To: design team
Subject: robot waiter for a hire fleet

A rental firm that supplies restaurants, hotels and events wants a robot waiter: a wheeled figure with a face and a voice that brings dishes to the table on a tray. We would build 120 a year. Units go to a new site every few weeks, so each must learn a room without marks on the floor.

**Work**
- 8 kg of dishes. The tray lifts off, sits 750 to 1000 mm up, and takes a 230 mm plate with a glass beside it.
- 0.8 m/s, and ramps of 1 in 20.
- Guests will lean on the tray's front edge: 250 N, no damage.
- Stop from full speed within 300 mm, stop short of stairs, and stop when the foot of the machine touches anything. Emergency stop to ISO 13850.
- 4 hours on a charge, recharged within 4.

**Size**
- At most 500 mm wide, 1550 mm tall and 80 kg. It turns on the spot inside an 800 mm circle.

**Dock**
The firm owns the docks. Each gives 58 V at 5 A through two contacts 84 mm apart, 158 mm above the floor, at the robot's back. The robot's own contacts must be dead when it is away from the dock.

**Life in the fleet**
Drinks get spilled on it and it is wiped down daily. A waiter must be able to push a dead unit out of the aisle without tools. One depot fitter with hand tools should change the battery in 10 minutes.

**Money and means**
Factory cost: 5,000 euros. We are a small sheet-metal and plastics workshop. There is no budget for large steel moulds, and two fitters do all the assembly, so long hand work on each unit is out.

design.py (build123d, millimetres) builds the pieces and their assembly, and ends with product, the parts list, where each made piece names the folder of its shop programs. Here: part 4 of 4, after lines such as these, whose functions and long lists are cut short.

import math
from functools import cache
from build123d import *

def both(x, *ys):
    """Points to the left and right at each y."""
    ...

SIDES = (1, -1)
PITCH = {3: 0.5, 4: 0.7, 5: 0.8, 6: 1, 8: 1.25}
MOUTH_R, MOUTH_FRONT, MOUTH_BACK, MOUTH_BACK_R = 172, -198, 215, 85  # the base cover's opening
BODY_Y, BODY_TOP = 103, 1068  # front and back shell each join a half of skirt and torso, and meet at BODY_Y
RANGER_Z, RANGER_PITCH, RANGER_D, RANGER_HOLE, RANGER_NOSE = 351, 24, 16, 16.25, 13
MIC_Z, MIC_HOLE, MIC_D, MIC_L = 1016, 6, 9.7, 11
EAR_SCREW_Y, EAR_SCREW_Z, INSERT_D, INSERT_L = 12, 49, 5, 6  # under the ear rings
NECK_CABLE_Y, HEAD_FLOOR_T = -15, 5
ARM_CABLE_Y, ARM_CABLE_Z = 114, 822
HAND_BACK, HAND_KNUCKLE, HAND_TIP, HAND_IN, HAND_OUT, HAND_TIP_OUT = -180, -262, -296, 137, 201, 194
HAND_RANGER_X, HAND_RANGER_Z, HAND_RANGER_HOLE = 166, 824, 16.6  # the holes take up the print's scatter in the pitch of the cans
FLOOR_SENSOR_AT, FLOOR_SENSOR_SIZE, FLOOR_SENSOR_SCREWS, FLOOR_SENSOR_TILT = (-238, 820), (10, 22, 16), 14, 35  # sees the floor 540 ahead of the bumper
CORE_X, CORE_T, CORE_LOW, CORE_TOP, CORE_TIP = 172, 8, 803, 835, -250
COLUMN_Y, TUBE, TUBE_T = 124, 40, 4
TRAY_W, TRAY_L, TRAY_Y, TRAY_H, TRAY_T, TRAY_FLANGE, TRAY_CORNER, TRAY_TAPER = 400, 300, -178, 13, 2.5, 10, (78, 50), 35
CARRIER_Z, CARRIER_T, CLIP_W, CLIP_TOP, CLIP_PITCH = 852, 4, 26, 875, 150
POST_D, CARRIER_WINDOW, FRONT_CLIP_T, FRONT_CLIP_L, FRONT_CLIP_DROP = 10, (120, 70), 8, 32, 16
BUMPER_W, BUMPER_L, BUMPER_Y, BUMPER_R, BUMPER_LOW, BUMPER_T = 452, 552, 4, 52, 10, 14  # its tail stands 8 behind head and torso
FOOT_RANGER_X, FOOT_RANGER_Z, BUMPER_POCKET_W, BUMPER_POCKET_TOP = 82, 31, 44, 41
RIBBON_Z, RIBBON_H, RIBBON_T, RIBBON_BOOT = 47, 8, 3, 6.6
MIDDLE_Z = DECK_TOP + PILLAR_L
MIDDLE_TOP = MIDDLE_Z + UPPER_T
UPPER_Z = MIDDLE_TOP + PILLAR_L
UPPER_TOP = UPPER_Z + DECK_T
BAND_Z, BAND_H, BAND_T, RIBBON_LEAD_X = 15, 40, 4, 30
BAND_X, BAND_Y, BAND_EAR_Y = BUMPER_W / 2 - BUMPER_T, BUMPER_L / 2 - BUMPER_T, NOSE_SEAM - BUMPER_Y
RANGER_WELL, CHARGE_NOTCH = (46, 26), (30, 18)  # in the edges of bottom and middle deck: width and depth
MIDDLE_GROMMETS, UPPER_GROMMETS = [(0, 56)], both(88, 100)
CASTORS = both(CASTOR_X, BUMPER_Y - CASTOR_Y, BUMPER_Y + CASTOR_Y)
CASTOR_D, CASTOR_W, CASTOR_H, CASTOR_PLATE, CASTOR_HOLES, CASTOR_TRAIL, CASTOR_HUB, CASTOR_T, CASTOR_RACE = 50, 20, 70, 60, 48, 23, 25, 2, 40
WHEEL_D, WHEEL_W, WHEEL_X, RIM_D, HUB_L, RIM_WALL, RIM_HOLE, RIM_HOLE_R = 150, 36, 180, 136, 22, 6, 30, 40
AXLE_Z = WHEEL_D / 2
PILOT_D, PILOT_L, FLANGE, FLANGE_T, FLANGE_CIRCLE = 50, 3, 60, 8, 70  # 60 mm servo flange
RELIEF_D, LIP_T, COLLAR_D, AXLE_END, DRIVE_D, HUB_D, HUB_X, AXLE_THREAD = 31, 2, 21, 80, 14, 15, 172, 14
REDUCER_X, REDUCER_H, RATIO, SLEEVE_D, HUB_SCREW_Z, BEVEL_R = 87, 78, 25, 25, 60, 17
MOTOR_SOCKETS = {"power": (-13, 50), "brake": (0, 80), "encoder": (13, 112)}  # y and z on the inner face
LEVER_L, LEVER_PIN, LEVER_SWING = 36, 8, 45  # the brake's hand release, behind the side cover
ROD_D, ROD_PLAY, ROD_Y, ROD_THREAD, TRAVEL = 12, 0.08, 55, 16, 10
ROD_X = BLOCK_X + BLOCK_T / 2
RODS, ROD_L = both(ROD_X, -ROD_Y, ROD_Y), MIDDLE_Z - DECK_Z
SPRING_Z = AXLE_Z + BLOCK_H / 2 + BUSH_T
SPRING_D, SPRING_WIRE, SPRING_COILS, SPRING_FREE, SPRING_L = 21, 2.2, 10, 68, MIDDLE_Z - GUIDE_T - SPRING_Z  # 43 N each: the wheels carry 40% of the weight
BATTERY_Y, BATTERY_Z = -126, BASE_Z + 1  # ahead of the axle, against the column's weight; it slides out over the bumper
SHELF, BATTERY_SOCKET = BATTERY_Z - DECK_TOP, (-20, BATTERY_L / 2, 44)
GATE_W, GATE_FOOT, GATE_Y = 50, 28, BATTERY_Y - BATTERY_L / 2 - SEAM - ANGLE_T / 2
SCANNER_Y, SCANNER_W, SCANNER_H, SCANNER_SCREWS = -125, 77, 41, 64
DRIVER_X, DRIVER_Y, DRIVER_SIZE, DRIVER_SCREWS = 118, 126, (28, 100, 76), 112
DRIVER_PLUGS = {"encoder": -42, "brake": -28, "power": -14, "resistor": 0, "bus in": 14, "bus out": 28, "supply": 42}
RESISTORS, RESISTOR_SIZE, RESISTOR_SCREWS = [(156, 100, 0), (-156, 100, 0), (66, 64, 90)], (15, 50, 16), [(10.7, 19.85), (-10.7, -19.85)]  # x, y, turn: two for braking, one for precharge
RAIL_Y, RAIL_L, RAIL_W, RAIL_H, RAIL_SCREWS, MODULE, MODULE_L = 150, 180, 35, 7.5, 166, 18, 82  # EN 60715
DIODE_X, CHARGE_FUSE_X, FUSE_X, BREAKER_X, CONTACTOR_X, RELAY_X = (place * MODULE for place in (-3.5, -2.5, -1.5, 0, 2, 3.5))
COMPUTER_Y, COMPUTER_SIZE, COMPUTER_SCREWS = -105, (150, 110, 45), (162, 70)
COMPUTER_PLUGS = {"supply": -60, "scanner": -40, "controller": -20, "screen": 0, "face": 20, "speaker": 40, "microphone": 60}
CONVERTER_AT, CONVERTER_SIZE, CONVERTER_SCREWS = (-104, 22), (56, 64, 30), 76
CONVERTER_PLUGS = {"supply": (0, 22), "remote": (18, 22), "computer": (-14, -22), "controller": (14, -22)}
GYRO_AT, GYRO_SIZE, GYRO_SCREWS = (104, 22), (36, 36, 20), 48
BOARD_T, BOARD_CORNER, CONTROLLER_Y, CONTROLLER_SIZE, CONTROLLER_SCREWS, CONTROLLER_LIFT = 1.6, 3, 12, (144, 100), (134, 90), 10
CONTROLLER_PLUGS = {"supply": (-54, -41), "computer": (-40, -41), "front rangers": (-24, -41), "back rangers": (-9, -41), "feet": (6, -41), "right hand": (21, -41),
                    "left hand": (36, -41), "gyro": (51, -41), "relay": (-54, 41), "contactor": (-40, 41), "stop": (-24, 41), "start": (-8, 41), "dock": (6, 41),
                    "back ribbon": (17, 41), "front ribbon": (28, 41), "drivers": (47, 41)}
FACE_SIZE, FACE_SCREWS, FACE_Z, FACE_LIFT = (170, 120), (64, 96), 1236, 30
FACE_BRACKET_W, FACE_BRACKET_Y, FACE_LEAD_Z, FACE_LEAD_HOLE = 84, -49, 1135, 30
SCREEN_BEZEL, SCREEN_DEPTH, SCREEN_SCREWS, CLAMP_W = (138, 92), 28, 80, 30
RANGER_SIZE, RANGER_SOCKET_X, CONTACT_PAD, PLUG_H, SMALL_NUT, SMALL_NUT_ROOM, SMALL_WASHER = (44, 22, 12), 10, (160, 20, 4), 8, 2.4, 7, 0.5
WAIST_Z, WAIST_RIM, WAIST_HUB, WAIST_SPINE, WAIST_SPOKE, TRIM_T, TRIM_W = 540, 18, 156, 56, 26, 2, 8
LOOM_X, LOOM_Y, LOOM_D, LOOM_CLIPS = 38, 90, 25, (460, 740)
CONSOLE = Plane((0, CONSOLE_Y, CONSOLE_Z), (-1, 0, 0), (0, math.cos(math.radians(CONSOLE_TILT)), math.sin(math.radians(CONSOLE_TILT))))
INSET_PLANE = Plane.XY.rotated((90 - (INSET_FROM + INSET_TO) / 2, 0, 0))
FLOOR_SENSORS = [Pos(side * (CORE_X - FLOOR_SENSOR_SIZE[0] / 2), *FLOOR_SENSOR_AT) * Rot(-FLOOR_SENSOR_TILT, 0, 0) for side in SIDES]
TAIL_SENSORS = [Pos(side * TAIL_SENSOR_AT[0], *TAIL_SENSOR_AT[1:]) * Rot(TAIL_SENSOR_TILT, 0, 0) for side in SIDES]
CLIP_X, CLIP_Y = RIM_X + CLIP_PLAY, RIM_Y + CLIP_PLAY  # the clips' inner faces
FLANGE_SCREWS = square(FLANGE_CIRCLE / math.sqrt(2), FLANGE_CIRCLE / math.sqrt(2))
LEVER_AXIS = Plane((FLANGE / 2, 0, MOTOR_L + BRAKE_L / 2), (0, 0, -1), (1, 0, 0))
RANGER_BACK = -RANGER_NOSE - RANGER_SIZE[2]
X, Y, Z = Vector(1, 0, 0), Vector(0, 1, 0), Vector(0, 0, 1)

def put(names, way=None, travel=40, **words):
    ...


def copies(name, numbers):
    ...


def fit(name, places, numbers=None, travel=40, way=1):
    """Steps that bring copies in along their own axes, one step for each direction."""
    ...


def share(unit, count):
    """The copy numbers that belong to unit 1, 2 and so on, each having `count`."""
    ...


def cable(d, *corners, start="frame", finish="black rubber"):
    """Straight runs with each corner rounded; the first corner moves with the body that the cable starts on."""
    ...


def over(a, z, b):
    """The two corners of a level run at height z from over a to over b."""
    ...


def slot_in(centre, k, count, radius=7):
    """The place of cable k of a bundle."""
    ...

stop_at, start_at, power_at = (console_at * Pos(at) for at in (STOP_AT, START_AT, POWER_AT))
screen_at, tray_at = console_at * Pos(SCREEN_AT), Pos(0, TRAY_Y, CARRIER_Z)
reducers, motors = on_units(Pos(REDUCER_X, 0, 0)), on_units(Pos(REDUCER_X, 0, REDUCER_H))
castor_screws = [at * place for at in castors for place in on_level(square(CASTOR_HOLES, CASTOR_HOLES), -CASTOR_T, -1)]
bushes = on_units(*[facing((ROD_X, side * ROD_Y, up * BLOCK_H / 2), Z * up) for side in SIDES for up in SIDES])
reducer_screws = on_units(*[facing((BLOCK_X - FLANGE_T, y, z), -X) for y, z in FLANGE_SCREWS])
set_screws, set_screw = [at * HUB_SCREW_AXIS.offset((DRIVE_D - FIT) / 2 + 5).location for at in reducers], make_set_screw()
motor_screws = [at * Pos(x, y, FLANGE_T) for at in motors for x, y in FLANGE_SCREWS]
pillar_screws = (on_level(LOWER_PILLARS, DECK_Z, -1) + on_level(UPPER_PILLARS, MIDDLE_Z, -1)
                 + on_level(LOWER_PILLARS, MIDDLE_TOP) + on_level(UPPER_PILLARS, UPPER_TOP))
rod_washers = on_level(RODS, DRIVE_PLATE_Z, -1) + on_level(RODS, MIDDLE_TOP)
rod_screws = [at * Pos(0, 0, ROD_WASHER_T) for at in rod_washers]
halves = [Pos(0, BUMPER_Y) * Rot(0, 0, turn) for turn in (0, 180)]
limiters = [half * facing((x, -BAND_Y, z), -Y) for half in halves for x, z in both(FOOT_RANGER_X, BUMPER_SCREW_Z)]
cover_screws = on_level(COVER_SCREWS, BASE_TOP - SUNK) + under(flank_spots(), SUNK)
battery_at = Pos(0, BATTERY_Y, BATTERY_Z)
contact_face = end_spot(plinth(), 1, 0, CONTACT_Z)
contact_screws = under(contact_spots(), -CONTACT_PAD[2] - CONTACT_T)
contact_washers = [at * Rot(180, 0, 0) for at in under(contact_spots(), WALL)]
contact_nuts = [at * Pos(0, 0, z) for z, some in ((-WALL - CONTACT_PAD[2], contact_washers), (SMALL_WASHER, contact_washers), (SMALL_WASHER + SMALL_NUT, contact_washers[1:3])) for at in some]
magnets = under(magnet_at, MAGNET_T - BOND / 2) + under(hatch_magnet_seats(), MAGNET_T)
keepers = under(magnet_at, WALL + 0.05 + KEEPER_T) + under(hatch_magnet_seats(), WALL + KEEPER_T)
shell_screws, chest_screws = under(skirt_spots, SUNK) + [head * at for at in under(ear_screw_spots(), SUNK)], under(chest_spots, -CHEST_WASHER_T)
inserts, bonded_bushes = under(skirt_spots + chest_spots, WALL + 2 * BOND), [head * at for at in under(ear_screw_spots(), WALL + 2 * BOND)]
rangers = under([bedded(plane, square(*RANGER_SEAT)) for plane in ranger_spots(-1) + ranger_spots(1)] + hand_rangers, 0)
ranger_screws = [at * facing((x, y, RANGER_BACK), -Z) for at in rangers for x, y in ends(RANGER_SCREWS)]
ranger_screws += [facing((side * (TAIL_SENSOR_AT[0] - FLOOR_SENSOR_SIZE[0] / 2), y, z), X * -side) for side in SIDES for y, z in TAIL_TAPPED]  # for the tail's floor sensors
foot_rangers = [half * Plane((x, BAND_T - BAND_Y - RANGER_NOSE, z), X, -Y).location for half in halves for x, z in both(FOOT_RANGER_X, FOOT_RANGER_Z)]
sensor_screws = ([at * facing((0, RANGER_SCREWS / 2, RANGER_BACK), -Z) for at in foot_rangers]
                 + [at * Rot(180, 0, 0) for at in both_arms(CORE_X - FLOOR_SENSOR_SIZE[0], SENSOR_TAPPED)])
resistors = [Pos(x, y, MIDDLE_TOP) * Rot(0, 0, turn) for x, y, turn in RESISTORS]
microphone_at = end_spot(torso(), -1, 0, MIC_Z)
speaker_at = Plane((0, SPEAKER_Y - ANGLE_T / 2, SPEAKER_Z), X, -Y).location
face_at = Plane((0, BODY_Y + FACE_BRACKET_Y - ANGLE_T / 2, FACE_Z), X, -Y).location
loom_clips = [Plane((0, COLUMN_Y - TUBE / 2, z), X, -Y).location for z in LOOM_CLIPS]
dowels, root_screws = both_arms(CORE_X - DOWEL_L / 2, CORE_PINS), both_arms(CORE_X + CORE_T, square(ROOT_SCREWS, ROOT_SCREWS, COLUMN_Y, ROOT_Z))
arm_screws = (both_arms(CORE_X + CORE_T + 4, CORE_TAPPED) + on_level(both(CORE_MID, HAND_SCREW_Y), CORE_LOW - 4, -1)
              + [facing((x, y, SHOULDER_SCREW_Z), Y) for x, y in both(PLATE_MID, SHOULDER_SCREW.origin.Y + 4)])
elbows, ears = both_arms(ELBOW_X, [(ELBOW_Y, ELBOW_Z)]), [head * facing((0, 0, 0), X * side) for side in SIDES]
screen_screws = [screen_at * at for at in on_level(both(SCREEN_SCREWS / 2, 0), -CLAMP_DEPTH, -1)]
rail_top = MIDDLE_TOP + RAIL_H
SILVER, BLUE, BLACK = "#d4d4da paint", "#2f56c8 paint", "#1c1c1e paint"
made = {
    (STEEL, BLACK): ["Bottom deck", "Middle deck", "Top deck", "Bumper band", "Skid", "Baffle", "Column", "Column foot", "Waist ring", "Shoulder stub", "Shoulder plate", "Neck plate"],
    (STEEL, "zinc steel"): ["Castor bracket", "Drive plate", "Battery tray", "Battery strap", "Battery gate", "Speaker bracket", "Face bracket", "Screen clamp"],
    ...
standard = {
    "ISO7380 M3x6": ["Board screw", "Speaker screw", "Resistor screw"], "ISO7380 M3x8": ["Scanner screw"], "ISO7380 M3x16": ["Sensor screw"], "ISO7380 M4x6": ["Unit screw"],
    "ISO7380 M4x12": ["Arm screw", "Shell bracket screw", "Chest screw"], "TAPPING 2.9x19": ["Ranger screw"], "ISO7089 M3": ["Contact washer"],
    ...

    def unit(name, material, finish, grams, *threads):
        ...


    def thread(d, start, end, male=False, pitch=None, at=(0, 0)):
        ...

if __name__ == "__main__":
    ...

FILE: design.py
    def standoff(length, grams):
        return unit(f"brass hexagon standoff M3 x {length} with a stud of 6", "brass", "brass", grams, thread(3, 0, -6, True), thread(3, length, length - 6))

    CASTOR = "plate swivel castor with rubber wheel 50 x 20, 70 high, plate 60 x 60, 40 kg"
    REDUCER = "right-angle planetary reducer 25:1, 60 mm flange, hollow output 14, 30 N m"
    SERVO = "brushless servo motor 48 V 100 W, 3000 rpm, 0.32 N m, 60 mm flange, with holding brake, latching hand release lever and 2500-line encoder"
    STOP = "emergency stop switch, mushroom head 40, for a 22 mm hole, twist release, 2 NC, 3 A 240 V"
    START = "push button switch for a 19 mm hole, momentary, 5 A, ring lit at 12 V"
    POWER = "on/off push button switch for a 19 mm hole, latching, 5 A 250 V"
    units = {
        "Castor plate": unit(CASTOR, "zinc steel", "zinc steel", 86), "Castor fork": unit(CASTOR, "zinc steel", "zinc steel", 93), "Castor wheel": unit(CASTOR, "rubber", "grey", 33),
        "Reducer housing": unit(REDUCER, "steel", "aluminium", 1350, *[thread(5, REDUCER_H, REDUCER_H - FLANGE_T, at=at) for at in FLANGE_SCREWS]),
        "Reducer output": unit(REDUCER, "steel", "steel", 145),
        "Reducer input": unit(REDUCER, "steel", "steel", 180) | {"threads": [{"male": False, "d": 4, "pitch": PITCH[4], "from": [0, -SLEEVE_D / 2, HUB_SCREW_Z], "to": [0, -DRIVE_D / 2, HUB_SCREW_Z]}]},
        "Servo stator": unit(SERVO, "aluminium", BLACK, 750), "Servo brake": unit(SERVO, "steel", "dark grey paint", 420),
        "Servo encoder": unit(SERVO, "pa6", "black plastic", 90), "Servo rotor": unit(SERVO, "steel", "steel", 290), "Brake lever": unit(SERVO, "steel", "red paint", 26),
        "Guide bush": unit("flanged sintered bush 12 x 18 x 12, flange 24 x 3", "sintered bronze SINT-A50, oil-soaked", "bronze", 15),
        "Key": unit("parallel key DIN6885 A 5 x 5 x 16, steel C45", "steel C45", "bright steel", 2.9),
        "Shaft circlip": unit("circlip DIN 471 17 x 1", "spring steel", "blackened spring steel", 0.8),
        "Bore circlip": unit("circlip DIN 472 35 x 1.5", "spring steel", "blackened spring steel", 3.3),
        "Hub washer": unit("thick washer M6, 20 x 3, hardened steel", "steel", "blackened steel", 6.6),
        "Keeper washer": unit("large or penny washer M6, 20 x 1.5, zinc steel", "mild steel", "zinc steel", 3.3),
        "Chest washer": unit("heavy washer M4, 12 x 1.6, DIN 7349, zinc steel", "mild steel", "zinc steel", 1.2),
        "Rod washer": unit("thick washer M6, 12 x 3, hardened steel", "steel", "blackened steel", 1.9),
        "Bonded bush": unit("brass threaded bush M4, 6 x 6, grooved for bonding", "brass", "brass", 0.8, thread(4, 0, -INSERT_L)),
        "Controller standoff": standoff(CONTROLLER_LIFT, 2.2), "Face standoff": standoff(FACE_LIFT, 6.6),
        "Grommet": unit("nylon snap-in grommet for a 30 mm hole, bore 24, 4 mm panel", "pa6", "black plastic", 2.3),
        "Deck grommet": unit("nylon snap-in grommet for a 30 mm hole, bore 24, 6 mm panel", "pa6", "black plastic", 2.6),
        "Neck grommet": unit("nylon snap-in grommet for an 18 mm hole, bore 14, 6 mm panel", "pa6", "black plastic", 1.4),
        "Arm grommet": unit("nylon snap-in grommet for an 18 mm hole, bore 14, 8 mm panel", "pa6", "black plastic", 1.6),
        "Loom clip": unit("nylon P-clip with a long tab for a 25 mm loom, M4", "pa6", "black plastic", 3),
        "Edge trim": unit("rubber edge trim, U-section 8 x 8 for 4 mm plate, cut to length", "rubber EPDM", "black rubber", 55),
        "Ribbon switch": unit("safety ribbon switch 8 x 3, normally open, 24 V 10 mA, with 8.2 kilohm end resistor, made to length, with a booted lead", "rubber", "yellow rubber", 30),
        "Battery": unit("nickel-manganese-cobalt lithium battery pack 50 V 15 Ah, 14 cells in series, in a vented 2 mm steel case, with protection board, 30 A fuse, thermistor and webbing handle",
                        "steel", "#2456a8 paint", 6000),
        "Circuit breaker": unit("DC circuit breaker, 2 poles, 16 A 125 V, clips on a 35 mm rail", "pa6", "white plastic", 230),
        "Drive contactor": unit("DC contactor, 2 poles, 25 A 60 V, coil 12 V 2 W, with mirror contact, clips on a 35 mm rail", "pa6", "grey plastic", 240),
        "Fuse holder": unit("fuse holder, 1 pole and link, with fuse 10 x 38, 4 A, clips on a 35 mm rail", "pa6", "white plastic", 75),
        "Charge fuse holder": unit("fuse holder, 1 pole and link, with fuse 10 x 38, 8 A, clips on a 35 mm rail", "pa6", "white plastic", 75),
        "Charge diode": unit("blocking diode module 10 A 100 V, with plug-in terminals, clips on a 35 mm rail", "pa6", "grey plastic", 95),
        "Precharge relay": unit("relay, 2 poles, 10 A 60 V, coil 12 V 0.5 W, clips on a 35 mm rail", "pa6", "grey plastic", 90),
        "Power resistor": unit("aluminium-clad wirewound resistor 22 ohm, size HS50", "aluminium", "#c8a040 paint", 32),
        "Rail": unit("top-hat rail 35 x 7.5, EN 60715, 180 long", "zinc steel", "zinc steel", 62),
        "Servo driver": unit("servo driver 24 to 70 V, 5 A, 15 A peak, RS-485, with brake output, braking chopper, and enable and limit inputs", "aluminium", "dark grey paint", 330),
        "Converter": unit("DC-DC converter 48 V to 12 V, 8 A, sealed, with a remote on/off input", "aluminium", "aluminium", 270),
        "Computer": unit("fanless computer 12 V 25 W, with wireless aerial and 5 W audio output", "aluminium", "#44464c paint", 1050),
        "Gyro": unit("heading gyro sensor module 12 V 0.3 W, RS-485", "aluminium", "red paint", 45),
        "Laser scanner": unit("laser scanner, 12 m, 5 V 2 W, USB", "PC", "black plastic", 190),
        "Ranger": unit("ultrasonic ranger sensor, two 16 mm transducers, 12 V 0.2 W, RS-485", "ABS", "black plastic", 22),
        "Floor sensor": unit("time-of-flight distance sensor, 2 m, 12 V 0.3 W, RS-485", "ABS", "black plastic", 6),
        "Microphone": unit("electret microphone 9.7 x 4.5 in a rubber boot, 3 V 0.5 mA", "rubber", "black rubber", 1.1),
        "Loudspeaker": unit("loudspeaker 4 ohm 10 W, square frame 78", "zinc steel", "black", 178),
        "Touch screen": unit("touch screen panel 5 inch, 12 V 3 W, cut-out 124 x 78", "ABS", "black plastic", 260,
                             *[thread(4, -SCREEN_DEPTH, 8 - SCREEN_DEPTH, at=at) for at in both(SCREEN_SCREWS / 2, 0)]),
        "Stop button body": unit(STOP, "pa6", "yellow plastic", 14, thread(22, -13, -0.5, True, 1.5)), "Stop button head": unit(STOP, "pa6", "red plastic", 14),
        "Stop button nut": unit(STOP, "pa6", "grey plastic", 4, thread(22, 0, 6, pitch=1.5)), "Stop button contacts": unit(STOP, "pa6", "grey plastic", 28),
    }
    for switch, body, pushed, nut in ((START, "Start button body", "Start button", "Start button nut"), (POWER, "Power switch body", "Power switch button", "Power switch nut")):
        units |= {body: unit(switch, "stainless steel 304", "stainless steel", 22, thread(19, 0, -16, True, 1)), pushed: unit(switch, "stainless steel 304", "stainless steel", 3.6),
                  nut: unit(switch, "nickel brass", "nickel", 4.2, thread(19, 0, 3, pitch=1))}
    pieces = {name: {"folder": name.lower().replace(" ", "_"), "material": material, "finish": finish} for (material, finish), names in made.items() for name in names}
    pieces |= {name: {"bought": size} for size, names in standard.items() for name in names} | units
    for name in ("Cover screw", "Bumper screw", "Arm screw"):
        pieces[name]["finish"] = "blackened steel"
    for name in ("Contact screw", "Contact nut", "Contact washer"):
        pieces[name] |= {"material": "brass", "finish": "nickel"}

    bodies = {"frame": ["Bottom deck-1"], "stop button": ["Stop button head-1"], "start button": ["Start button-1"], "power switch": ["Power switch button-1"]}

    joints, couples, drives, stops, joins, benches = [], [], [], [], [], []

    def joint(name, kind, on, moves, at, axis, **words):
        joints.append({"name": name, "type": kind, "on": on, "moves": moves, "at": [round(c, 3) for c in at], "axis": [round(c, 5) for c in axis], **words})

    def join(how, first, *others):
        joins.extend([name if name[-1].isdigit() else name + "-1" for name in (first, other)] + [how] for other in others)

    for n, (hand, side) in enumerate((("left", 1), ("right", -1)), 1):
        own, pair, rods, out = lambda *names: [f"{name}-{n}" for name in names], share(n, 2), (n, n + 2), X * side
        bodies[f"{hand} carriage"] = (own("Bearing block", "Outer spacer", "Bore circlip", "Reducer housing", "Servo stator", "Servo brake", "Servo encoder")
                                      + copies("Bearing outer ring", pair) + [name for kind in ("Guide bush", "Reducer screw", "Servo screw") for name in copies(kind, share(n, 4))])
        bodies[f"{hand} wheel"] = (own("Axle", "Inner spacer", "Shaft circlip", "Reducer output", "Rim", "Tyre", "Hub washer", "Hub screw")
                                   + copies("Bearing inner ring", pair) + copies("Key", pair))
        bodies[f"{hand} rotor"] = own("Servo rotor", "Reducer input", "Input hub screw")
        bodies[f"{hand} brake lever"] = own("Brake lever")
        joint(f"{hand} suspension", "slide", "frame", f"{hand} carriage", (side * ROD_X, 0, AXLE_Z), Z, range=[-TRAVEL, TRAVEL])
        joint(f"{hand} wheel", "hinge", f"{hand} carriage", f"{hand} wheel", (side * WHEEL_X, 0, AXLE_Z), X)
        joint(f"{hand} rotor", "hinge", f"{hand} carriage", f"{hand} rotor", (side * REDUCER_X, 0, AXLE_Z + REDUCER_H), Z)
        joint(f"{hand} brake release", "hinge", f"{hand} carriage", f"{hand} brake lever", (motors[n - 1] * LEVER_AXIS.location).position, X,
              range=[-LEVER_SWING, LEVER_SWING], holds_by=own("Brake lever", "Servo brake"))
        couples.append({"follows": f"{hand} rotor", "drive": f"{hand} wheel", "ratio": side * RATIO, "between": own("Reducer input", "Reducer output"), "unit": True})
        drives.append({"joint": f"{hand} wheel", "by": own("Servo stator", "Servo rotor"), "rated": 7, "peak": 20, "speed": 611, "brake": True})  # 0.8 m/s; speeding up a ramp asks 3.7 N m
        stops += [{"joint": f"{hand} suspension", "at": TRAVEL, "between": [f"Guide bush-{4 * n - 3}", f"Spring guide-{4 - n}"]},
                  {"joint": f"{hand} suspension", "at": -TRAVEL, "between": [f"Guide bush-{4 * n - 2}", f"Buffer-{4 - n}"]}]
        join("press", f"Bearing block-{n}", *copies("Guide bush", share(n, 4)))  # the bushes are sold s7 for an H7 bore, and drawn at their nominal size
        join("press", f"Axle-{n}", *copies("Bearing inner ring", pair))
        join("snap", f"Shaft circlip-{n}", f"Axle-{n}")
        join("snap", f"Bore circlip-{n}", f"Bearing block-{n}")
        join("overmould", f"Tyre-{n}", f"Rim-{n}")
        join("glue", f"Drive plate-{n}", *copies("Buffer", rods))
        inboard, outboard = ([f"Bearing inner ring-{k}", f"Bearing outer ring-{k}"] for k in pair)
        benches += [{"group": f"{hand} wheel", "steps": [put(own("Rim")), put(own("Tyre"), in_place="poured")]},  # injected round the rim in its mould
                    # The axle stands on its collar, and a sleeve presses each bearing on by its inner ring; the outer rings then slide into the block's H7 bore.
                    {"group": f"{hand} axle", "steps": [
                        put(own("Axle")), put(outboard, -out, 80), put(own("Inner spacer"), -out, 70), put(own("Outer spacer"), -out, 70),
                        put(inboard, -out, 65), put(own("Shaft circlip"), -out, 55)]},
                    {"group": f"{hand} drive", "steps": [
                        put(own("Bearing block")), *fit("Guide bush", bushes, share(n, 4), 15),
                        put(f"@{hand} axle", -out, 90), put(own("Bore circlip"), -out, 55), put(copies("Key", pair), Z),
                        put(own("Reducer housing", "Reducer output", "Reducer input"), -out, 50), *fit("Reducer screw", reducer_screws, share(n, 4), 75),
                        put(own("Servo stator", "Servo brake", "Servo encoder", "Servo rotor", "Brake lever"), Z), *fit("Servo screw", motor_screws, share(n, 4), 140),
                        *fit("Input hub screw", set_screws, [n], 70), put(f"@{hand} wheel", out), put(own("Hub washer"), out), put(own("Hub screw"), out)]},
                    {"group": f"{hand} sprung drive", "steps": [
                        put(own("Drive plate")), put(copies("Guide rod", rods), Z), *fit("Rod washer", rod_washers, rods), *fit("Rod screw", rod_screws, rods),
                        put(copies("Buffer", rods), Z, 160), put(f"@{hand} drive", Z, 180), put(copies("Spring", rods), Z, 70), put(copies("Spring guide", rods), Z, 60)]}]
    for n, (x, y) in enumerate(CASTORS, 1):
        bodies |= {f"castor fork {n}": [f"Castor fork-{n}"], f"castor wheel {n}": [f"Castor wheel-{n}"]}
        joint(f"castor swivel {n}", "hinge", "frame", f"castor fork {n}", (x, y, CASTOR_H), Z)
        joint(f"castor wheel {n}", "hinge", f"castor fork {n}", f"castor wheel {n}", (x, y + CASTOR_TRAIL, CASTOR_D / 2), X)
        benches.append({"group": f"castor {n}", "steps": [put(f"Castor bracket-{n}"), put([f"Castor {part}-{n}" for part in ("plate", "fork", "wheel")], -Z, 60),
                                                          *fit("Castor screw", castor_screws, share(n, 4), 80)]})
    # Stop button and power switch latch inside their bought bodies, where nothing is drawn
    joint("stop button", "slide", "frame", "stop button", (stop_at * Pos(0, 0, 39)).position, -CONSOLE.z_dir, range=[0, 5])
    for name, at in (("start button", start_at), ("power switch", power_at)):
        joint(name, "slide", "frame", name, (at * Pos(0, 0, 2)).position, -CONSOLE.z_dir, range=[0, 2.5])

    # Welds are MIG fillets, made in a jig. Overlays, magnets, washers, ranger seats, sensor blocks and the head's bushes are bonded with acrylic adhesive; the microphone
    # is bedded in silicone, and bumper and ribbon switches lie on contact adhesive, so that each can be peeled off and changed.
    # Screws that clamp metal go in with medium thread locker, and those that clamp plastic have a nylon patch; neither is drawn or listed
    join("weld", "Bottom deck", "Bumper band-1", "Bumper band-2", *copies("Skid", range(1, 5)))
    join("weld", "Column", "Column foot", "Waist ring", "Neck plate", "Shoulder stub-1", "Shoulder stub-2")
    join("glue", "Edge trim", "Waist ring")
    join("snap", "Middle deck", "Grommet-1")
    join("snap", "Top deck", "Deck grommet-1", "Deck grommet-2")
    join("snap", "Waist ring", "Grommet-2")
    join("snap", "Neck plate", "Neck grommet")
    switchgear = ["Circuit breaker", "Drive contactor", "Fuse holder", "Charge fuse holder", "Charge diode", "Precharge relay"]
    join("snap", "Rail", *switchgear)
    join("glue", "Middle deck", "Cover washer-1", "Cover washer-2")
    join("glue", "Nose cover", "Nose inset")
    join("glue", "Base cover", *copies("Keeper washer", (2, 3, 5, 6)), *copies("Sensor block", (1, 2)))
    join("glue", "Front shell", "Speaker panel", "Speaker cloth", "Microphone", *copies("Keeper washer", (1, 4)), *copies("Ranger seat", range(1, 6)))
    join("glue", "Back shell", *copies("Keeper washer", (7, 8)), *copies("Ranger seat", range(6, 9)))
    join("glue", "Service hatch", *copies("Magnet", (7, 8)))
    join("glue", "Face frame", "Visor", "Head hoop", *copies("Bonded bush", range(1, 5)))
    join("glue", "Head hoop", "Visor")
    join("rests", "Tray", "Tray carrier")
    for n, hand in enumerate(("left", "right"), 1):
        join("weld", f"Shoulder stub-{n}", f"Shoulder plate-{n}")
        join("press", f"Shoulder plate-{n}", *copies("Dowel", share(n, 2)))  # m6 dowels in holes reamed 0.01 under size; both drawn at 6
        join("glue", f"Ribbon switch-{n}", "Bumper band-1", "Bumper band-2")
        join("glue", f"Bumper band-{n}", "Bumper-1", "Bumper-2", *copies("Cover block", share(n, 4)))
        join("glue", f"Battery strap-{n}", *copies("Battery pad", share(n, 3)))
        join("press", f"Side bracket {hand}", *copies("Insert", share(n, 4)))  # set with heat; drawn at the root of the knurl, which is the hole's size
        join("press", f"Chest bracket {hand}", *copies("Insert", share(n + 4, 2)))  # likewise
        join("snap", f"Arm core-{n}", f"Arm grommet-{n}")
        join("glue", f"Side cover {hand}", *copies("Magnet", share(n, 3)))
        join("glue", f"Hand {hand}", f"Hand inset-{n}")
        join("glue", f"Upper arm {hand}", f"Elbow ring-{n}")
        join("snap", f"Elbow cap-{n}", f"Upper arm {hand}")
        join("glue", f"Ear cap-{n}", f"Ear ring-{n}")
        join("snap", f"Ear cap-{n}", "Face frame")
        out = X * SIDES[n - 1]
        benches += [{"group": f"{hand} side bracket", "steps": [put(f"Side bracket {hand}"), *fit("Insert", inserts, share(n, 4), 15)]},
                    {"group": f"{hand} chest bracket", "steps": [put(f"Chest bracket {hand}"), *fit("Insert", inserts, share(n + 4, 2), 15)]},
                    {"group": f"{hand} side cover", "steps": [put(f"Side cover {hand}"), *fit("Magnet", magnets, share(n, 3), way=-1)]},
                    {"group": f"{hand} hand", "steps": [put(f"Hand {hand}"), put(f"Ranger-{8 + n}", Y, 130), put(copies("Ranger screw", share(8 + n, 2)), Y, 130), put(f"Hand inset-{n}", out)]},
                    {"group": f"{hand} ear", "steps": [put(f"Ear ring-{n}"), put(f"Ear cap-{n}", out)]},
                    {"group": f"contact {n}", "steps": [put(f"Charging contact-{n}"), *fit("Contact screw", contact_screws, share(n, 2)), *fit("Contact nut", contact_nuts, share(n, 2))]},
                    {"group": f"strap {n}", "steps": [put(f"Battery strap-{n}"), put(copies("Battery pad", share(n, 3)), -Y)]}]
    for n in range(1, len(magnets) + 1):
        join("magnet", f"Magnet-{n}", f"Keeper washer-{n}")
    for n in range(1, 9):  # the cans then find the seat's place in the shell
        benches.append({"group": f"ranger-{n}", "steps": [put(f"Ranger seat-{n}"), *fit("Ranger", rangers, [n], way=-1), *fit("Ranger screw", ranger_screws, share(n, 2))]})

    back, four, two = CONSOLE.z_dir, range(1, 5), (1, 2)
    benches += [
        {"group": "middle deck", "steps": [
            put("Middle deck"), put(copies("Pillar", share(2, 4)), Z), *fit("Pillar screw", pillar_screws, share(2, 4)), put("Grommet-1", Z), put(copies("Cover washer", two), Z),
            put(["Laser scanner", "Servo driver-1", "Servo driver-2", "Rail", *copies("Power resistor", (1, 2, 3))], Z, 150),
            put(copies("Scanner screw", four) + copies("Unit screw", range(1, 7)) + copies("Resistor screw", range(1, 7)), Z, 160), put(switchgear, Z, 150)]},
        {"group": "base cover", "steps": [
            put("Base cover"), *fit("Keeper washer", keepers, (2, 3, 5, 6), way=-1),
            put(copies("Sensor block", two), -Y), put("Floor sensor-3", -X), put("Floor sensor-4", X), *fit("Ranger screw", ranger_screws, range(21, 25)),
            put("Contact pad", contact_face.z_dir),
            put(["@contact 1", "@contact 2"], contact_face.z_dir), *fit("Contact washer", contact_washers), *fit("Contact nut", contact_nuts, share(2, 4)),
            *fit("Contact nut", contact_nuts, (9, 10))]},
        {"group": "nose cover", "steps": [put("Nose cover"), put("Nose inset", INSET_PLANE.z_dir)]},
        {"group": "column", "steps": [
            put("Column"), put("Waist ring", -Z, 230), put("Column foot", -Z), put("Neck plate", Z), put("Shoulder stub-1", X), put("Shoulder stub-2", -X),
            put("Shoulder plate-1", X), put("Shoulder plate-2", -X), *fit("Dowel", dowels), put(["Grommet-2", "Neck grommet"], Z),
            put("Edge trim", in_place="wound"),  # a length of trim is pushed onto the ring's edge once round
            put(copies("Loom clip", two), -Y), *fit("Loom clip screw", loom_clips)]},
        {"group": "speaker", "steps": [put("Speaker bracket"), put("Loudspeaker", -Y), put(copies("Speaker screw", four), -Y)]},
        {"group": "top deck", "steps": [
            put("Top deck"), put(copies("Deck grommet", two), Z), put(["Computer", "Converter", "Gyro", *copies("Controller standoff", four)], Z),
            put(copies("Unit screw", range(9, 17)), Z, 60), put("Controller board", Z), put(copies("Board screw", four), Z),
            put("@column", Z, 160), put(copies("Column bolt", four), Z), put(copies("Column nut", four), -Z)]},
        {"group": "front shell", "steps": [
            put("Front shell"), put("Speaker panel", -Y), put("Speaker cloth", Y), *fit("@ranger", rangers, range(1, 6), way=-1), put("Microphone", -microphone_at.z_dir),
            *fit("Keeper washer", keepers, (1, 4), way=-1)]},
        {"group": "back shell", "steps": [
            put("Back shell"), *fit("@ranger", rangers, range(6, 9), way=-1), *fit("Keeper washer", keepers, (7, 8), way=-1),
            put("Touch screen", back, 50), put("Screen clamp", -back), *fit("Screen screw", screen_screws),
            put(["Stop button body", "Stop button head"], back), put("Stop button nut", -back), put("Stop button contacts", -back),
            put(["Start button body", "Start button"], back, 50), put(["Power switch body", "Power switch button"], back, 50), put(["Start button nut", "Power switch nut"], -back)]},
        {"group": "hatch", "steps": [put("Service hatch"), *fit("Magnet", magnets, (7, 8), way=-1)]},
        {"group": "carrier", "steps": [put("Tray carrier"), put("Carrier beam", -Z), put(copies("Beam screw", range(1, 7)), Z), put("Front clip", -Y), put(copies("Front clip screw", two), Z)]},
        {"group": "face frame", "steps": [put("Face frame"), put("Head hoop", Z), *fit("Bonded bush", bonded_bushes, travel=15)]},
        {"group": "face", "steps": [put("Face bracket"), put(copies("Face standoff", four), -Y), put("Face board", -Y), put(copies("Board screw", share(2, 4)), -Y)]},
    ]
    order = benches + [
        put("Bottom deck"), put("Bumper band-1", X, 220), put("Bumper band-2", -X, 220), put(copies("Skid", four), -Z),
        *[put(copies("Ranger", share(n, 2)), path=[[0, way * RANGER_NOSE, 0], [0, 0, 50]]) for n, way in ((6, 1), (7, -1))], *fit("Sensor screw", sensor_screws, four),
        put([f"@castor {n}" for n in four], Z, 80), put(copies("Castor bracket screw", range(1, 17)), Z, 60),
        put(copies("Pillar", four), Z), *fit("Pillar screw", pillar_screws, four),
        put("Battery tray", Z, 150), put(["@strap 1", "@strap 2"], Z, 150), put(copies("Strap screw", four), Z, 160),
        put("@middle deck", Z, 130), *fit("Pillar screw", pillar_screws, share(3, 4), 170), put("Baffle", Z, 150), put(copies("Unit screw", (7, 8)), Z, 160),
        put(["@left sprung drive", "@right sprung drive"], -Z, 280), *fit("Rod washer", rod_washers, share(2, 4), 160), *fit("Rod screw", rod_screws, share(2, 4), 160),
        put(copies("Drive plate screw", range(1, 9)), -Z),
        put("Ribbon switch-1", -Y, 260), put("Ribbon switch-2", Y, 260), put("Bumper-1", -Y, 280), put("Bumper-2", Y, 280),
        *fit("Bumper limiter", limiters), *fit("Bumper screw", limiters), put(copies("Cover block", share(1, 4)), X), put(copies("Cover block", share(2, 4)), -X),
        put("@top deck", Z), *fit("Pillar screw", pillar_screws, share(4, 4)), put("@speaker", Z), put(copies("Speaker bracket screw", two), Z),
        put([f"@{hand} {kind} bracket" for hand in ("left", "right") for kind in ("side", "chest")], Z), put(copies("Shell bracket screw", range(1, 9)), Z),
        put("@base cover", Y, 360), *fit("Cover screw", cover_screws, range(7, 11)),
        put("@front shell", -Y, 320), put("@back shell", Y, 160), *fit("Shell screw", shell_screws, range(1, 9)), *fit("Chest washer", chest_screws), *fit("Chest screw", chest_screws),
        put("Arm core-1", X), put("Arm core-2", -X), *fit("Root screw", root_screws), put("Arm grommet-1", X), put("Arm grommet-2", -X),
        put("Upper arm left", X, 130), put("Upper arm right", -X, 130),
        put(["Forearm left", "Forearm right"], -Y, 310), put("Floor sensor-1", -X), put("Floor sensor-2", X), *fit("Sensor screw", sensor_screws, share(2, 4)),
        put(["@left hand", "@right hand"], -Y, 90), *fit("Arm screw", arm_screws),
        *fit("Elbow ring", elbows), *fit("Elbow cap", elbows), put(copies("Carrier post", four), Z), put("@carrier", Z), put(copies("Carrier screw", four), Z),
        put("Neck ring", Z), put("@face frame", Z), put("@face", Y, 130), put(copies("Neck screw", four), Z),
        put("Visor", Z - Y * 2, 180), put("Head shell", Y), *fit("Shell screw", shell_screws, range(9, 13)), put("@left ear", X), put("@right ear", -X),
        # The battery is plugged in with the breaker off; this is switched on through the hatch
        put("Battery", -Y, 250), put("Battery gate", path=[[0, 0, SHELF], [0, -70, 0]]), put(copies("Gate screw", two), Z, 60), put("@nose cover", -Y, 190),
        *fit("Cover screw", cover_screws, range(1, 7)), put("@left side cover", X), put("@right side cover", -X), put("@hatch", Y), put("Tray", Z),
    ]

    def computer(plug):
        return Vector(COMPUTER_PLUGS[plug], COMPUTER_Y + COMPUTER_SIZE[1] / 2 - 8, UPPER_TOP + COMPUTER_SIZE[2] + PLUG_H)

    def controller(plug):
        return Vector(*CONTROLLER_PLUGS[plug]) + Vector(0, CONTROLLER_Y, UPPER_TOP + CONTROLLER_LIFT + BOARD_T)

    def converter(plug):
        return Vector(*CONVERTER_AT, UPPER_TOP + CONVERTER_SIZE[2] + PLUG_H) + Vector(CONVERTER_PLUGS[plug])

    def driver_plug(side, plug):
        return Vector(side * DRIVER_X, DRIVER_Y + DRIVER_PLUGS[plug], MIDDLE_TOP + DRIVER_SIZE[2] + PLUG_H)

    def terminal(x, end, rise=25):
        """Into the front (-1) or back (1) of a module on the rail: the terminal and the corner before it."""
        return [Vector(x, RAIL_Y + end * (MODULE_L / 2 + out), rail_top + rise) for out in (0, 22)]

    def arch(d, a, z, b, **words):
        return cable(d, a, *over(a, z, b), b, **words)

    def riser(d, corners, z, side, k, plug, top):
        """From the middle deck through a grommet of the top deck to a plug on it."""
        hole = slot_in(UPPER_GROMMETS[side < 0], k, 5)
        return cable(d, *corners, *over(corners[-1], z, hole), *over(hole, top, plug), plug)

    def loom(d, plug, k, z, *corners):
        """From a plug on the top deck up the column to height z, and on."""
        slot = slot_in((LOOM_X, LOOM_Y), k, 9, 8)
        return cable(d, plug, *over(plug, loom_foot + k, slot), slot + Z * z, *corners)

    def behind(at, depth, y=0):
        return [(at * Pos(0, y, -depth - out)).position for out in (24, 0)]

    def hanging(k, leaves, y, plug):
        """The corners of a service loop, which lets a body shell stand 250 open while its leads are plugged."""
        slot, foot = slot_in((LOOM_X, LOOM_Y), k, 9, 8), leaves - 150
        return [(slot.X, y, leaves), (slot.X, y, foot), (-LOOM_X / 2, y, foot), (-LOOM_X / 2, y, leaves), *plug]

    def socket(at, end):
        """Sideways into one of a ranger's two sockets: the socket and the corner before it."""
        return [(at * Pos(end * (RANGER_SOCKET_X + out), 0, RANGER_BACK - PLUG_H / 2)).position for out in (PLUG_H / 2, 20)]

    def from_behind(at, end, out):
        return [(at * Pos(end * RANGER_SOCKET_X, 0, RANGER_BACK - PLUG_H - depth)).position for depth in (0, out)]

    def lug(n, end):
        """Down onto a power resistor's terminal: the terminal and the corner over it."""
        return [(resistors[n] * Pos(0, end * (RESISTOR_SIZE[1] / 2 + 5), RESISTOR_SIZE[2] / 2 + up)).position for up in (2, 32)]

    low, high, loom_foot, RED = UPPER_Z - 36, UPPER_TOP + 62, UPPER_TOP + 80, "red plastic"
    battery_plug, way_up = (battery_at * Pos(BATTERY_SOCKET)).position + Y * PLUG_H, Vector(MIDDLE_GROMMETS[0])
    scanner_plug = Vector(0, SCANNER_Y + SCANNER_W / 2 + 5, MIDDLE_TOP + 9)
    bay, slack = MIDDLE_Z - 20, [(x, y, battery_plug.Z) for x, y in ((battery_plug.X, 150), (40, 150), (40, 100))]  # lets the battery come out to its plug
    neck, face_plug = Vector(0, BODY_Y + NECK_CABLE_Y), (face_at * Pos(0, 4 - FACE_SIZE[1] / 2, FACE_LIFT + BOARD_T + 3)).position
    speaker_tab, loom_top = (speaker_at * Pos(0, -35, -14)).position, LOOM_CLIPS[1] + 24
    wiring = [
        cable(8, battery_plug, *slack, way_up + (5, 0, battery_plug.Z), way_up + (5, 0, rail_top + 25), terminal(BREAKER_X + 5, -1)[0], finish=RED),
        cable(5, *terminal(BREAKER_X - 10, 1, 16), *terminal(CHARGE_FUSE_X, 1, 16)[::-1], finish=RED),
        cable(4, *terminal(CHARGE_FUSE_X + 5, -1, 12), *terminal(DIODE_X - 5, -1, 12)[::-1], finish=RED),
        cable(6, *terminal(BREAKER_X - 4, 1), *terminal(CONTACTOR_X + 4, 1)[::-1], finish=RED),
        cable(4, *terminal(BREAKER_X + 4, 1, 34), *terminal(FUSE_X, 1, 34)[::-1], finish=RED),
        cable(4, *terminal(CONTACTOR_X, 1, 34), *terminal(RELAY_X, 1, 34)[::-1], finish=RED),
        cable(2.5, *terminal(RELAY_X + 4, -1, 34), *lug(2, -1)[::-1], finish=RED),
        cable(2.5, *terminal(CONTACTOR_X, -1, 34), *lug(2, 1)[::-1], finish=RED),
        cable(2.5, *terminal(RELAY_X - 4, -1, 12), *terminal(CONTACTOR_X, -1, 12)[::-1], finish="blue plastic"),
        riser(5, terminal(FUSE_X, -1), low - 12, -1, 0, converter("supply"), high),
        arch(5, converter("computer"), high + 14, computer("supply")),
        arch(5, converter("controller"), high, controller("supply")),
        riser(4, [scanner_plug, scanner_plug + Y * 16], low - 20, -1, 4, computer("scanner"), high + 22),
        arch(4, computer("controller"), high + 8, controller("computer")),
        arch(4, Vector(*GYRO_AT, UPPER_TOP + GYRO_SIZE[2] + PLUG_H), high - 14, controller("gyro")),
        riser(5, [driver_plug(1, "bus in")], low + 6, 1, 0, controller("drivers"), high - 14),
        arch(5, driver_plug(1, "bus out"), low + 24, driver_plug(-1, "bus in")),
        riser(4, [Vector(CONTACTOR_X, RAIL_Y, rail_top + 66)], low + 14, -1, 1, controller("contactor"), high - 14),
        riser(3, [Vector(RELAY_X, RAIL_Y, rail_top + 66)], low + 19, -1, 2, controller("relay"), high - 20),
        riser(3, [Vector(DIODE_X, RAIL_Y, rail_top + 66)], low + 4, -1, 3, controller("dock"), high - 26),
        loom(4, computer("speaker"), 6, WAIST_Z + 45, speaker_tab - Z * (speaker_tab.Z - WAIST_Z - 45), speaker_tab),
        loom(3, computer("microphone"), 5, MIC_Z - 70, *hanging(5, MIC_Z - 70, LOOM_Y - 40, behind(microphone_at.location, MIC_L))),
        loom(5, computer("face"), 3, MIC_Z - 20, neck + Z * (MIC_Z + 14), *over(neck, FACE_LEAD_Z, face_plug), face_plug),
    ]
    console_leads = [(5, computer("screen"), 2, behind(screen_at, SCREEN_DEPTH + PLUG_H, -27)), (4, controller("stop"), 1, behind(stop_at, 47, -12)),
                     (4, controller("start"), 7, behind(start_at, 37)), (4, converter("remote"), 8, behind(power_at, 37))]
    for n, (d, source, k, plug) in enumerate(console_leads):
        wiring.append(loom(d, source, k, loom_top + 6 * n, *hanging(k, loom_top + 6 * n, COLUMN_Y + 50 - 7 * n, plug)))
    for k, side in enumerate(SIDES):
        supply, stud = terminal(CONTACTOR_X + side * MODULE / 2, -1), (contact_screws[1 + k] * Pos(0, 0, -20)).position
        diode, outside = terminal(DIODE_X - side * 4, 1)[0], side * (CORE_X + CORE_T + 10)
        notch = Vector(diode.X, MOUTH_BACK - CHARGE_NOTCH[1] / 2 - 3 * side)
        boot = Vector(side * RIBBON_LEAD_X, BUMPER_Y + side * (2 * BAND_T - BAND_Y), RIBBON_Z)
        bend, hole = way_up + (boot.X, -32 * side), way_up - Y * 8 * side
        hand_in, hand_out = from_behind(rangers[8 + k], side, 7), from_behind(rangers[8 + k], -side, 10)
        sensor_top = [(FLOOR_SENSORS[k] * Pos(0, 0, FLOOR_SENSOR_SIZE[2] / 2 + out)).position for out in (12, 0)]
        wiring += [cable(6, *supply, *over(supply[1], low, driver_plug(side, "supply")), driver_plug(side, "supply"), finish=RED),
                   *[arch(2.5, driver_plug(side, "resistor") + Y * 2 * end, low - 12, lug(k, end)[0]) for end in SIDES],
                   cable(3, stud, (stud.X, notch.Y, stud.Z), notch + Z * stud.Z, notch + Z * diode.Z, diode, finish=RED if side > 0 else "blue plastic"),
                   riser(3, [boot, bend + Z * RIBBON_Z, *over(bend, bay, hole)], low - 16 - 4 * k, 1, 2 - k, controller(("front ribbon", "back ribbon")[k]), high - 6 + 6 * k),
                   loom(3.5, controller(("left hand", "right hand")[k]), 4 * k, ARM_CABLE_Z, (side * 80, LOOM_Y, ARM_CABLE_Z), (side * 130, ARM_CABLE_Y, ARM_CABLE_Z),
                        (outside, ARM_CABLE_Y, ARM_CABLE_Z), (outside, CORE_TIP + 2, HAND_RANGER_Z), *hand_in[::-1]),
                   cable(3, *hand_out, (side * (HAND_IN + 10), HAND_BACK - 16, CORE_LOW + 6), (sensor_top[0].X, HAND_BACK - 16, sensor_top[0].Z), *sensor_top)]
        for plug, d, z, finish in (("power", 7, low + 18, "orange plastic"), ("brake", 4, low + 11, "black rubber"), ("encoder", 6, low + 5, "green plastic")):
            y, top = MOTOR_SOCKETS[plug]
            wiring.append(arch(d, (motors[k] * Pos(-FLANGE / 2 - 7, y, top)).position, z, driver_plug(side, plug), start=("left", "right")[k] + " carriage", finish=finish))
    for chain, end, plug in ((rangers[:5], 1, "front rangers"), (rangers[5:8], -1, "back rangers")):
        first = from_behind(chain[0], -end, 16)
        wiring.append(cable(4, *first, *over(first[1], high + 110, controller(plug)), controller(plug)))  # with a service loop
        wiring += [cable(4, *socket(a, end), *socket(b, -end)[::-1]) for a, b in zip(chain, chain[1:])]
    front_left, front_right, back_right, back_left = foot_rangers
    level, hole = Z * FOOT_RANGER_Z, way_up - X * 7
    wiring += [riser(4, [*from_behind(front_left, 1, 14), Vector(20, BATTERY_Y) + level, hole + level], low - 8, 1, 3, controller("feet"), high + 6),
               cable(4, *from_behind(front_right, -1, 14), Vector(-24, BATTERY_Y) + level, Vector(-24, -BATTERY_Y) + level, *from_behind(back_right, 1, 14)[::-1])]
    for half, a, b in zip(halves, (front_left, back_right), (front_right, back_left)):
        wiring.append(cable(4, *socket(a, -1), *[(half * Pos(x, y)).position + level for x, y in both(GATE_W / 2 + 12, BAND_T + 3 - BAND_Y)], *socket(b, 1)[::-1]))
    # From the last foot ranger to the tail's left floor sensor, and on to the right one
    tail_plug = from_behind(back_left, -1, 14)
    tail_in, tail_on, tail_end = [[(at * Pos(0, y, FLOOR_SENSOR_SIZE[2] / 2 + out)).position for out in (12, 0)]
                                  for at, y in zip(TAIL_SENSORS[:1] + TAIL_SENSORS, (-5, 5, 5))]
    wiring += [cable(3, *tail_plug, (tail_plug[1].X, tail_plug[1].Y, tail_in[0].Z), *tail_in), cable(3, *tail_on[::-1], *tail_end)]

    product = {
        "name": "Tray-carrying waiter robot",
        "yearly": 120,
        "pieces": pieces,
        "bodies": bodies,
        "joins": joins,
        "joints": joints,
        "stops": stops,
        "couples": couples,
        "drives": drives,
        "tools": [{"on": "Tray-1", "at": [0, TRAY_Y, CARRIER_Z + CARRIER_T + TRAY_T], "payload_kg": 8}],
        "springs": [{"copy": f"Spring-{n}", "from": ["left carriage" if x > 0 else "right carriage", [x, y, SPRING_Z]], "to": ["frame", [x, y, SPRING_Z + SPRING_L]]}
                    for n, (x, y) in enumerate(RODS, 1)],
        "rolls": {"along": [0, -1, 0], "wheels": [["left wheel", "Tyre-1"], ["right wheel", "Tyre-2"]] + [[f"castor wheel {n}", f"Castor wheel-{n}"] for n in four]},
        # Supply rails; every lead has both poles, save those of charging contacts and resistors.
        #   48 V, 16 A: battery (own fuse and protection) > breaker > drive contactor > each servo driver (2.7 A, 8 A peak).
        #     Before the contactor closes, the precharge relay fills the drivers through 22 ohm (2.5 A, 0.3 s).
        #   48 V, 4 A: breaker > fuse > converter. The power switch works the converter's remote input; with the 12 V gone, the contactor drops out.
        #   58 V, 5 A: charging contacts > plug > charge diode > 8 A fuse > breaker > battery. It charges a flat or switched-off robot, and the contacts stay dead.
        #   12 V, 8 A: converter > computer (2.5 A) and controller board (1 A).  5 V, 0.1 A: regulators on the two boards.
        # Each driver has a power, a brake and an encoder lead to its servo, and a braking resistor. When its enable or a limit input goes, it stops
        #   on a ramp of 2 m/s2 and then drops the brake, which also falls in with the supply gone. Each brake's lever frees its wheel without power.
        # Controller board: to both drivers RS-485, enable, and forward and reverse limits; RS-485 to the gyro, the two chains of skirt rangers, the chain of
        #   foot rangers and the tail's floor sensors, and each hand's ranger and floor sensor; outputs for precharge relay and contactor; inputs for the contactor's mirror contact
        #   and the dock's voltage; RS-232 to the computer. Its ground is bonded to the chassis at one plated screw hole.
        #   Relay, dock, stop button, start button and contactor have latching JST XA plugs of 2, 3, 4, 5 and 6 ways, so none matches another's socket.
        #   Stop button: one contact drops a latching relay, which feeds both coils and is set by the start button alone; the other cuts the drivers' enable.
        #   Ribbon switches: a pressed or broken one takes away its own direction's limit input, so the robot can still back off.
        #   It creeps at 0.1 m/s within 400 of what a ranger sees, or the scanner sees in its path, and whenever it backs.
        #   It stops going forward when a hand's floor sensor loses the floor, and backing when one in the tail does, so it can still drive away from an edge.
        # Computer: scanner (USB), and up the column touch screen, face board (RS-232), loudspeaker and microphone.
        "cables": wiring,
        "order": order,
        "show": [{"move": {"start button": 2.5}, "seconds": 0.25}, {"move": {"start button": 0}, "seconds": 0.15}, {"light": True, "seconds": 0.3},
                 {"move": {"roll": 500}, "seconds": 1}, {"move": {"roll": 560, "left suspension": TRAVEL / 2, "right suspension": TRAVEL / 2}, "seconds": 0.25, "steady": True},
                 {"move": {"roll": 620, "left suspension": 0, "right suspension": 0}, "seconds": 0.25, "steady": True}, {"move": {"roll": 1100}, "seconds": 1},
                 {"move": {f"castor swivel {n}": 180 for n in four}, "seconds": 0.8}, {"move": {"roll": 0}, "seconds": 2.2}],  # shown at five times the speed at which the robot backs
        "carries": [{"on": ["Tray-1"], "newtons": 80}],
        "spec": {"size": [None, None, 1400], "grams": 70000, "volts": 48, "watts": 110, "run_hours": 4,
                 "loads": [{"on": "Front clip-1", "newtons": 250, "way": [0, 0, -1], "at": [0, TRAY_Y - CLIP_Y - FRONT_CLIP_T / 2, CLIP_TOP]}]},  # a guest leans on the tray's edge
    }
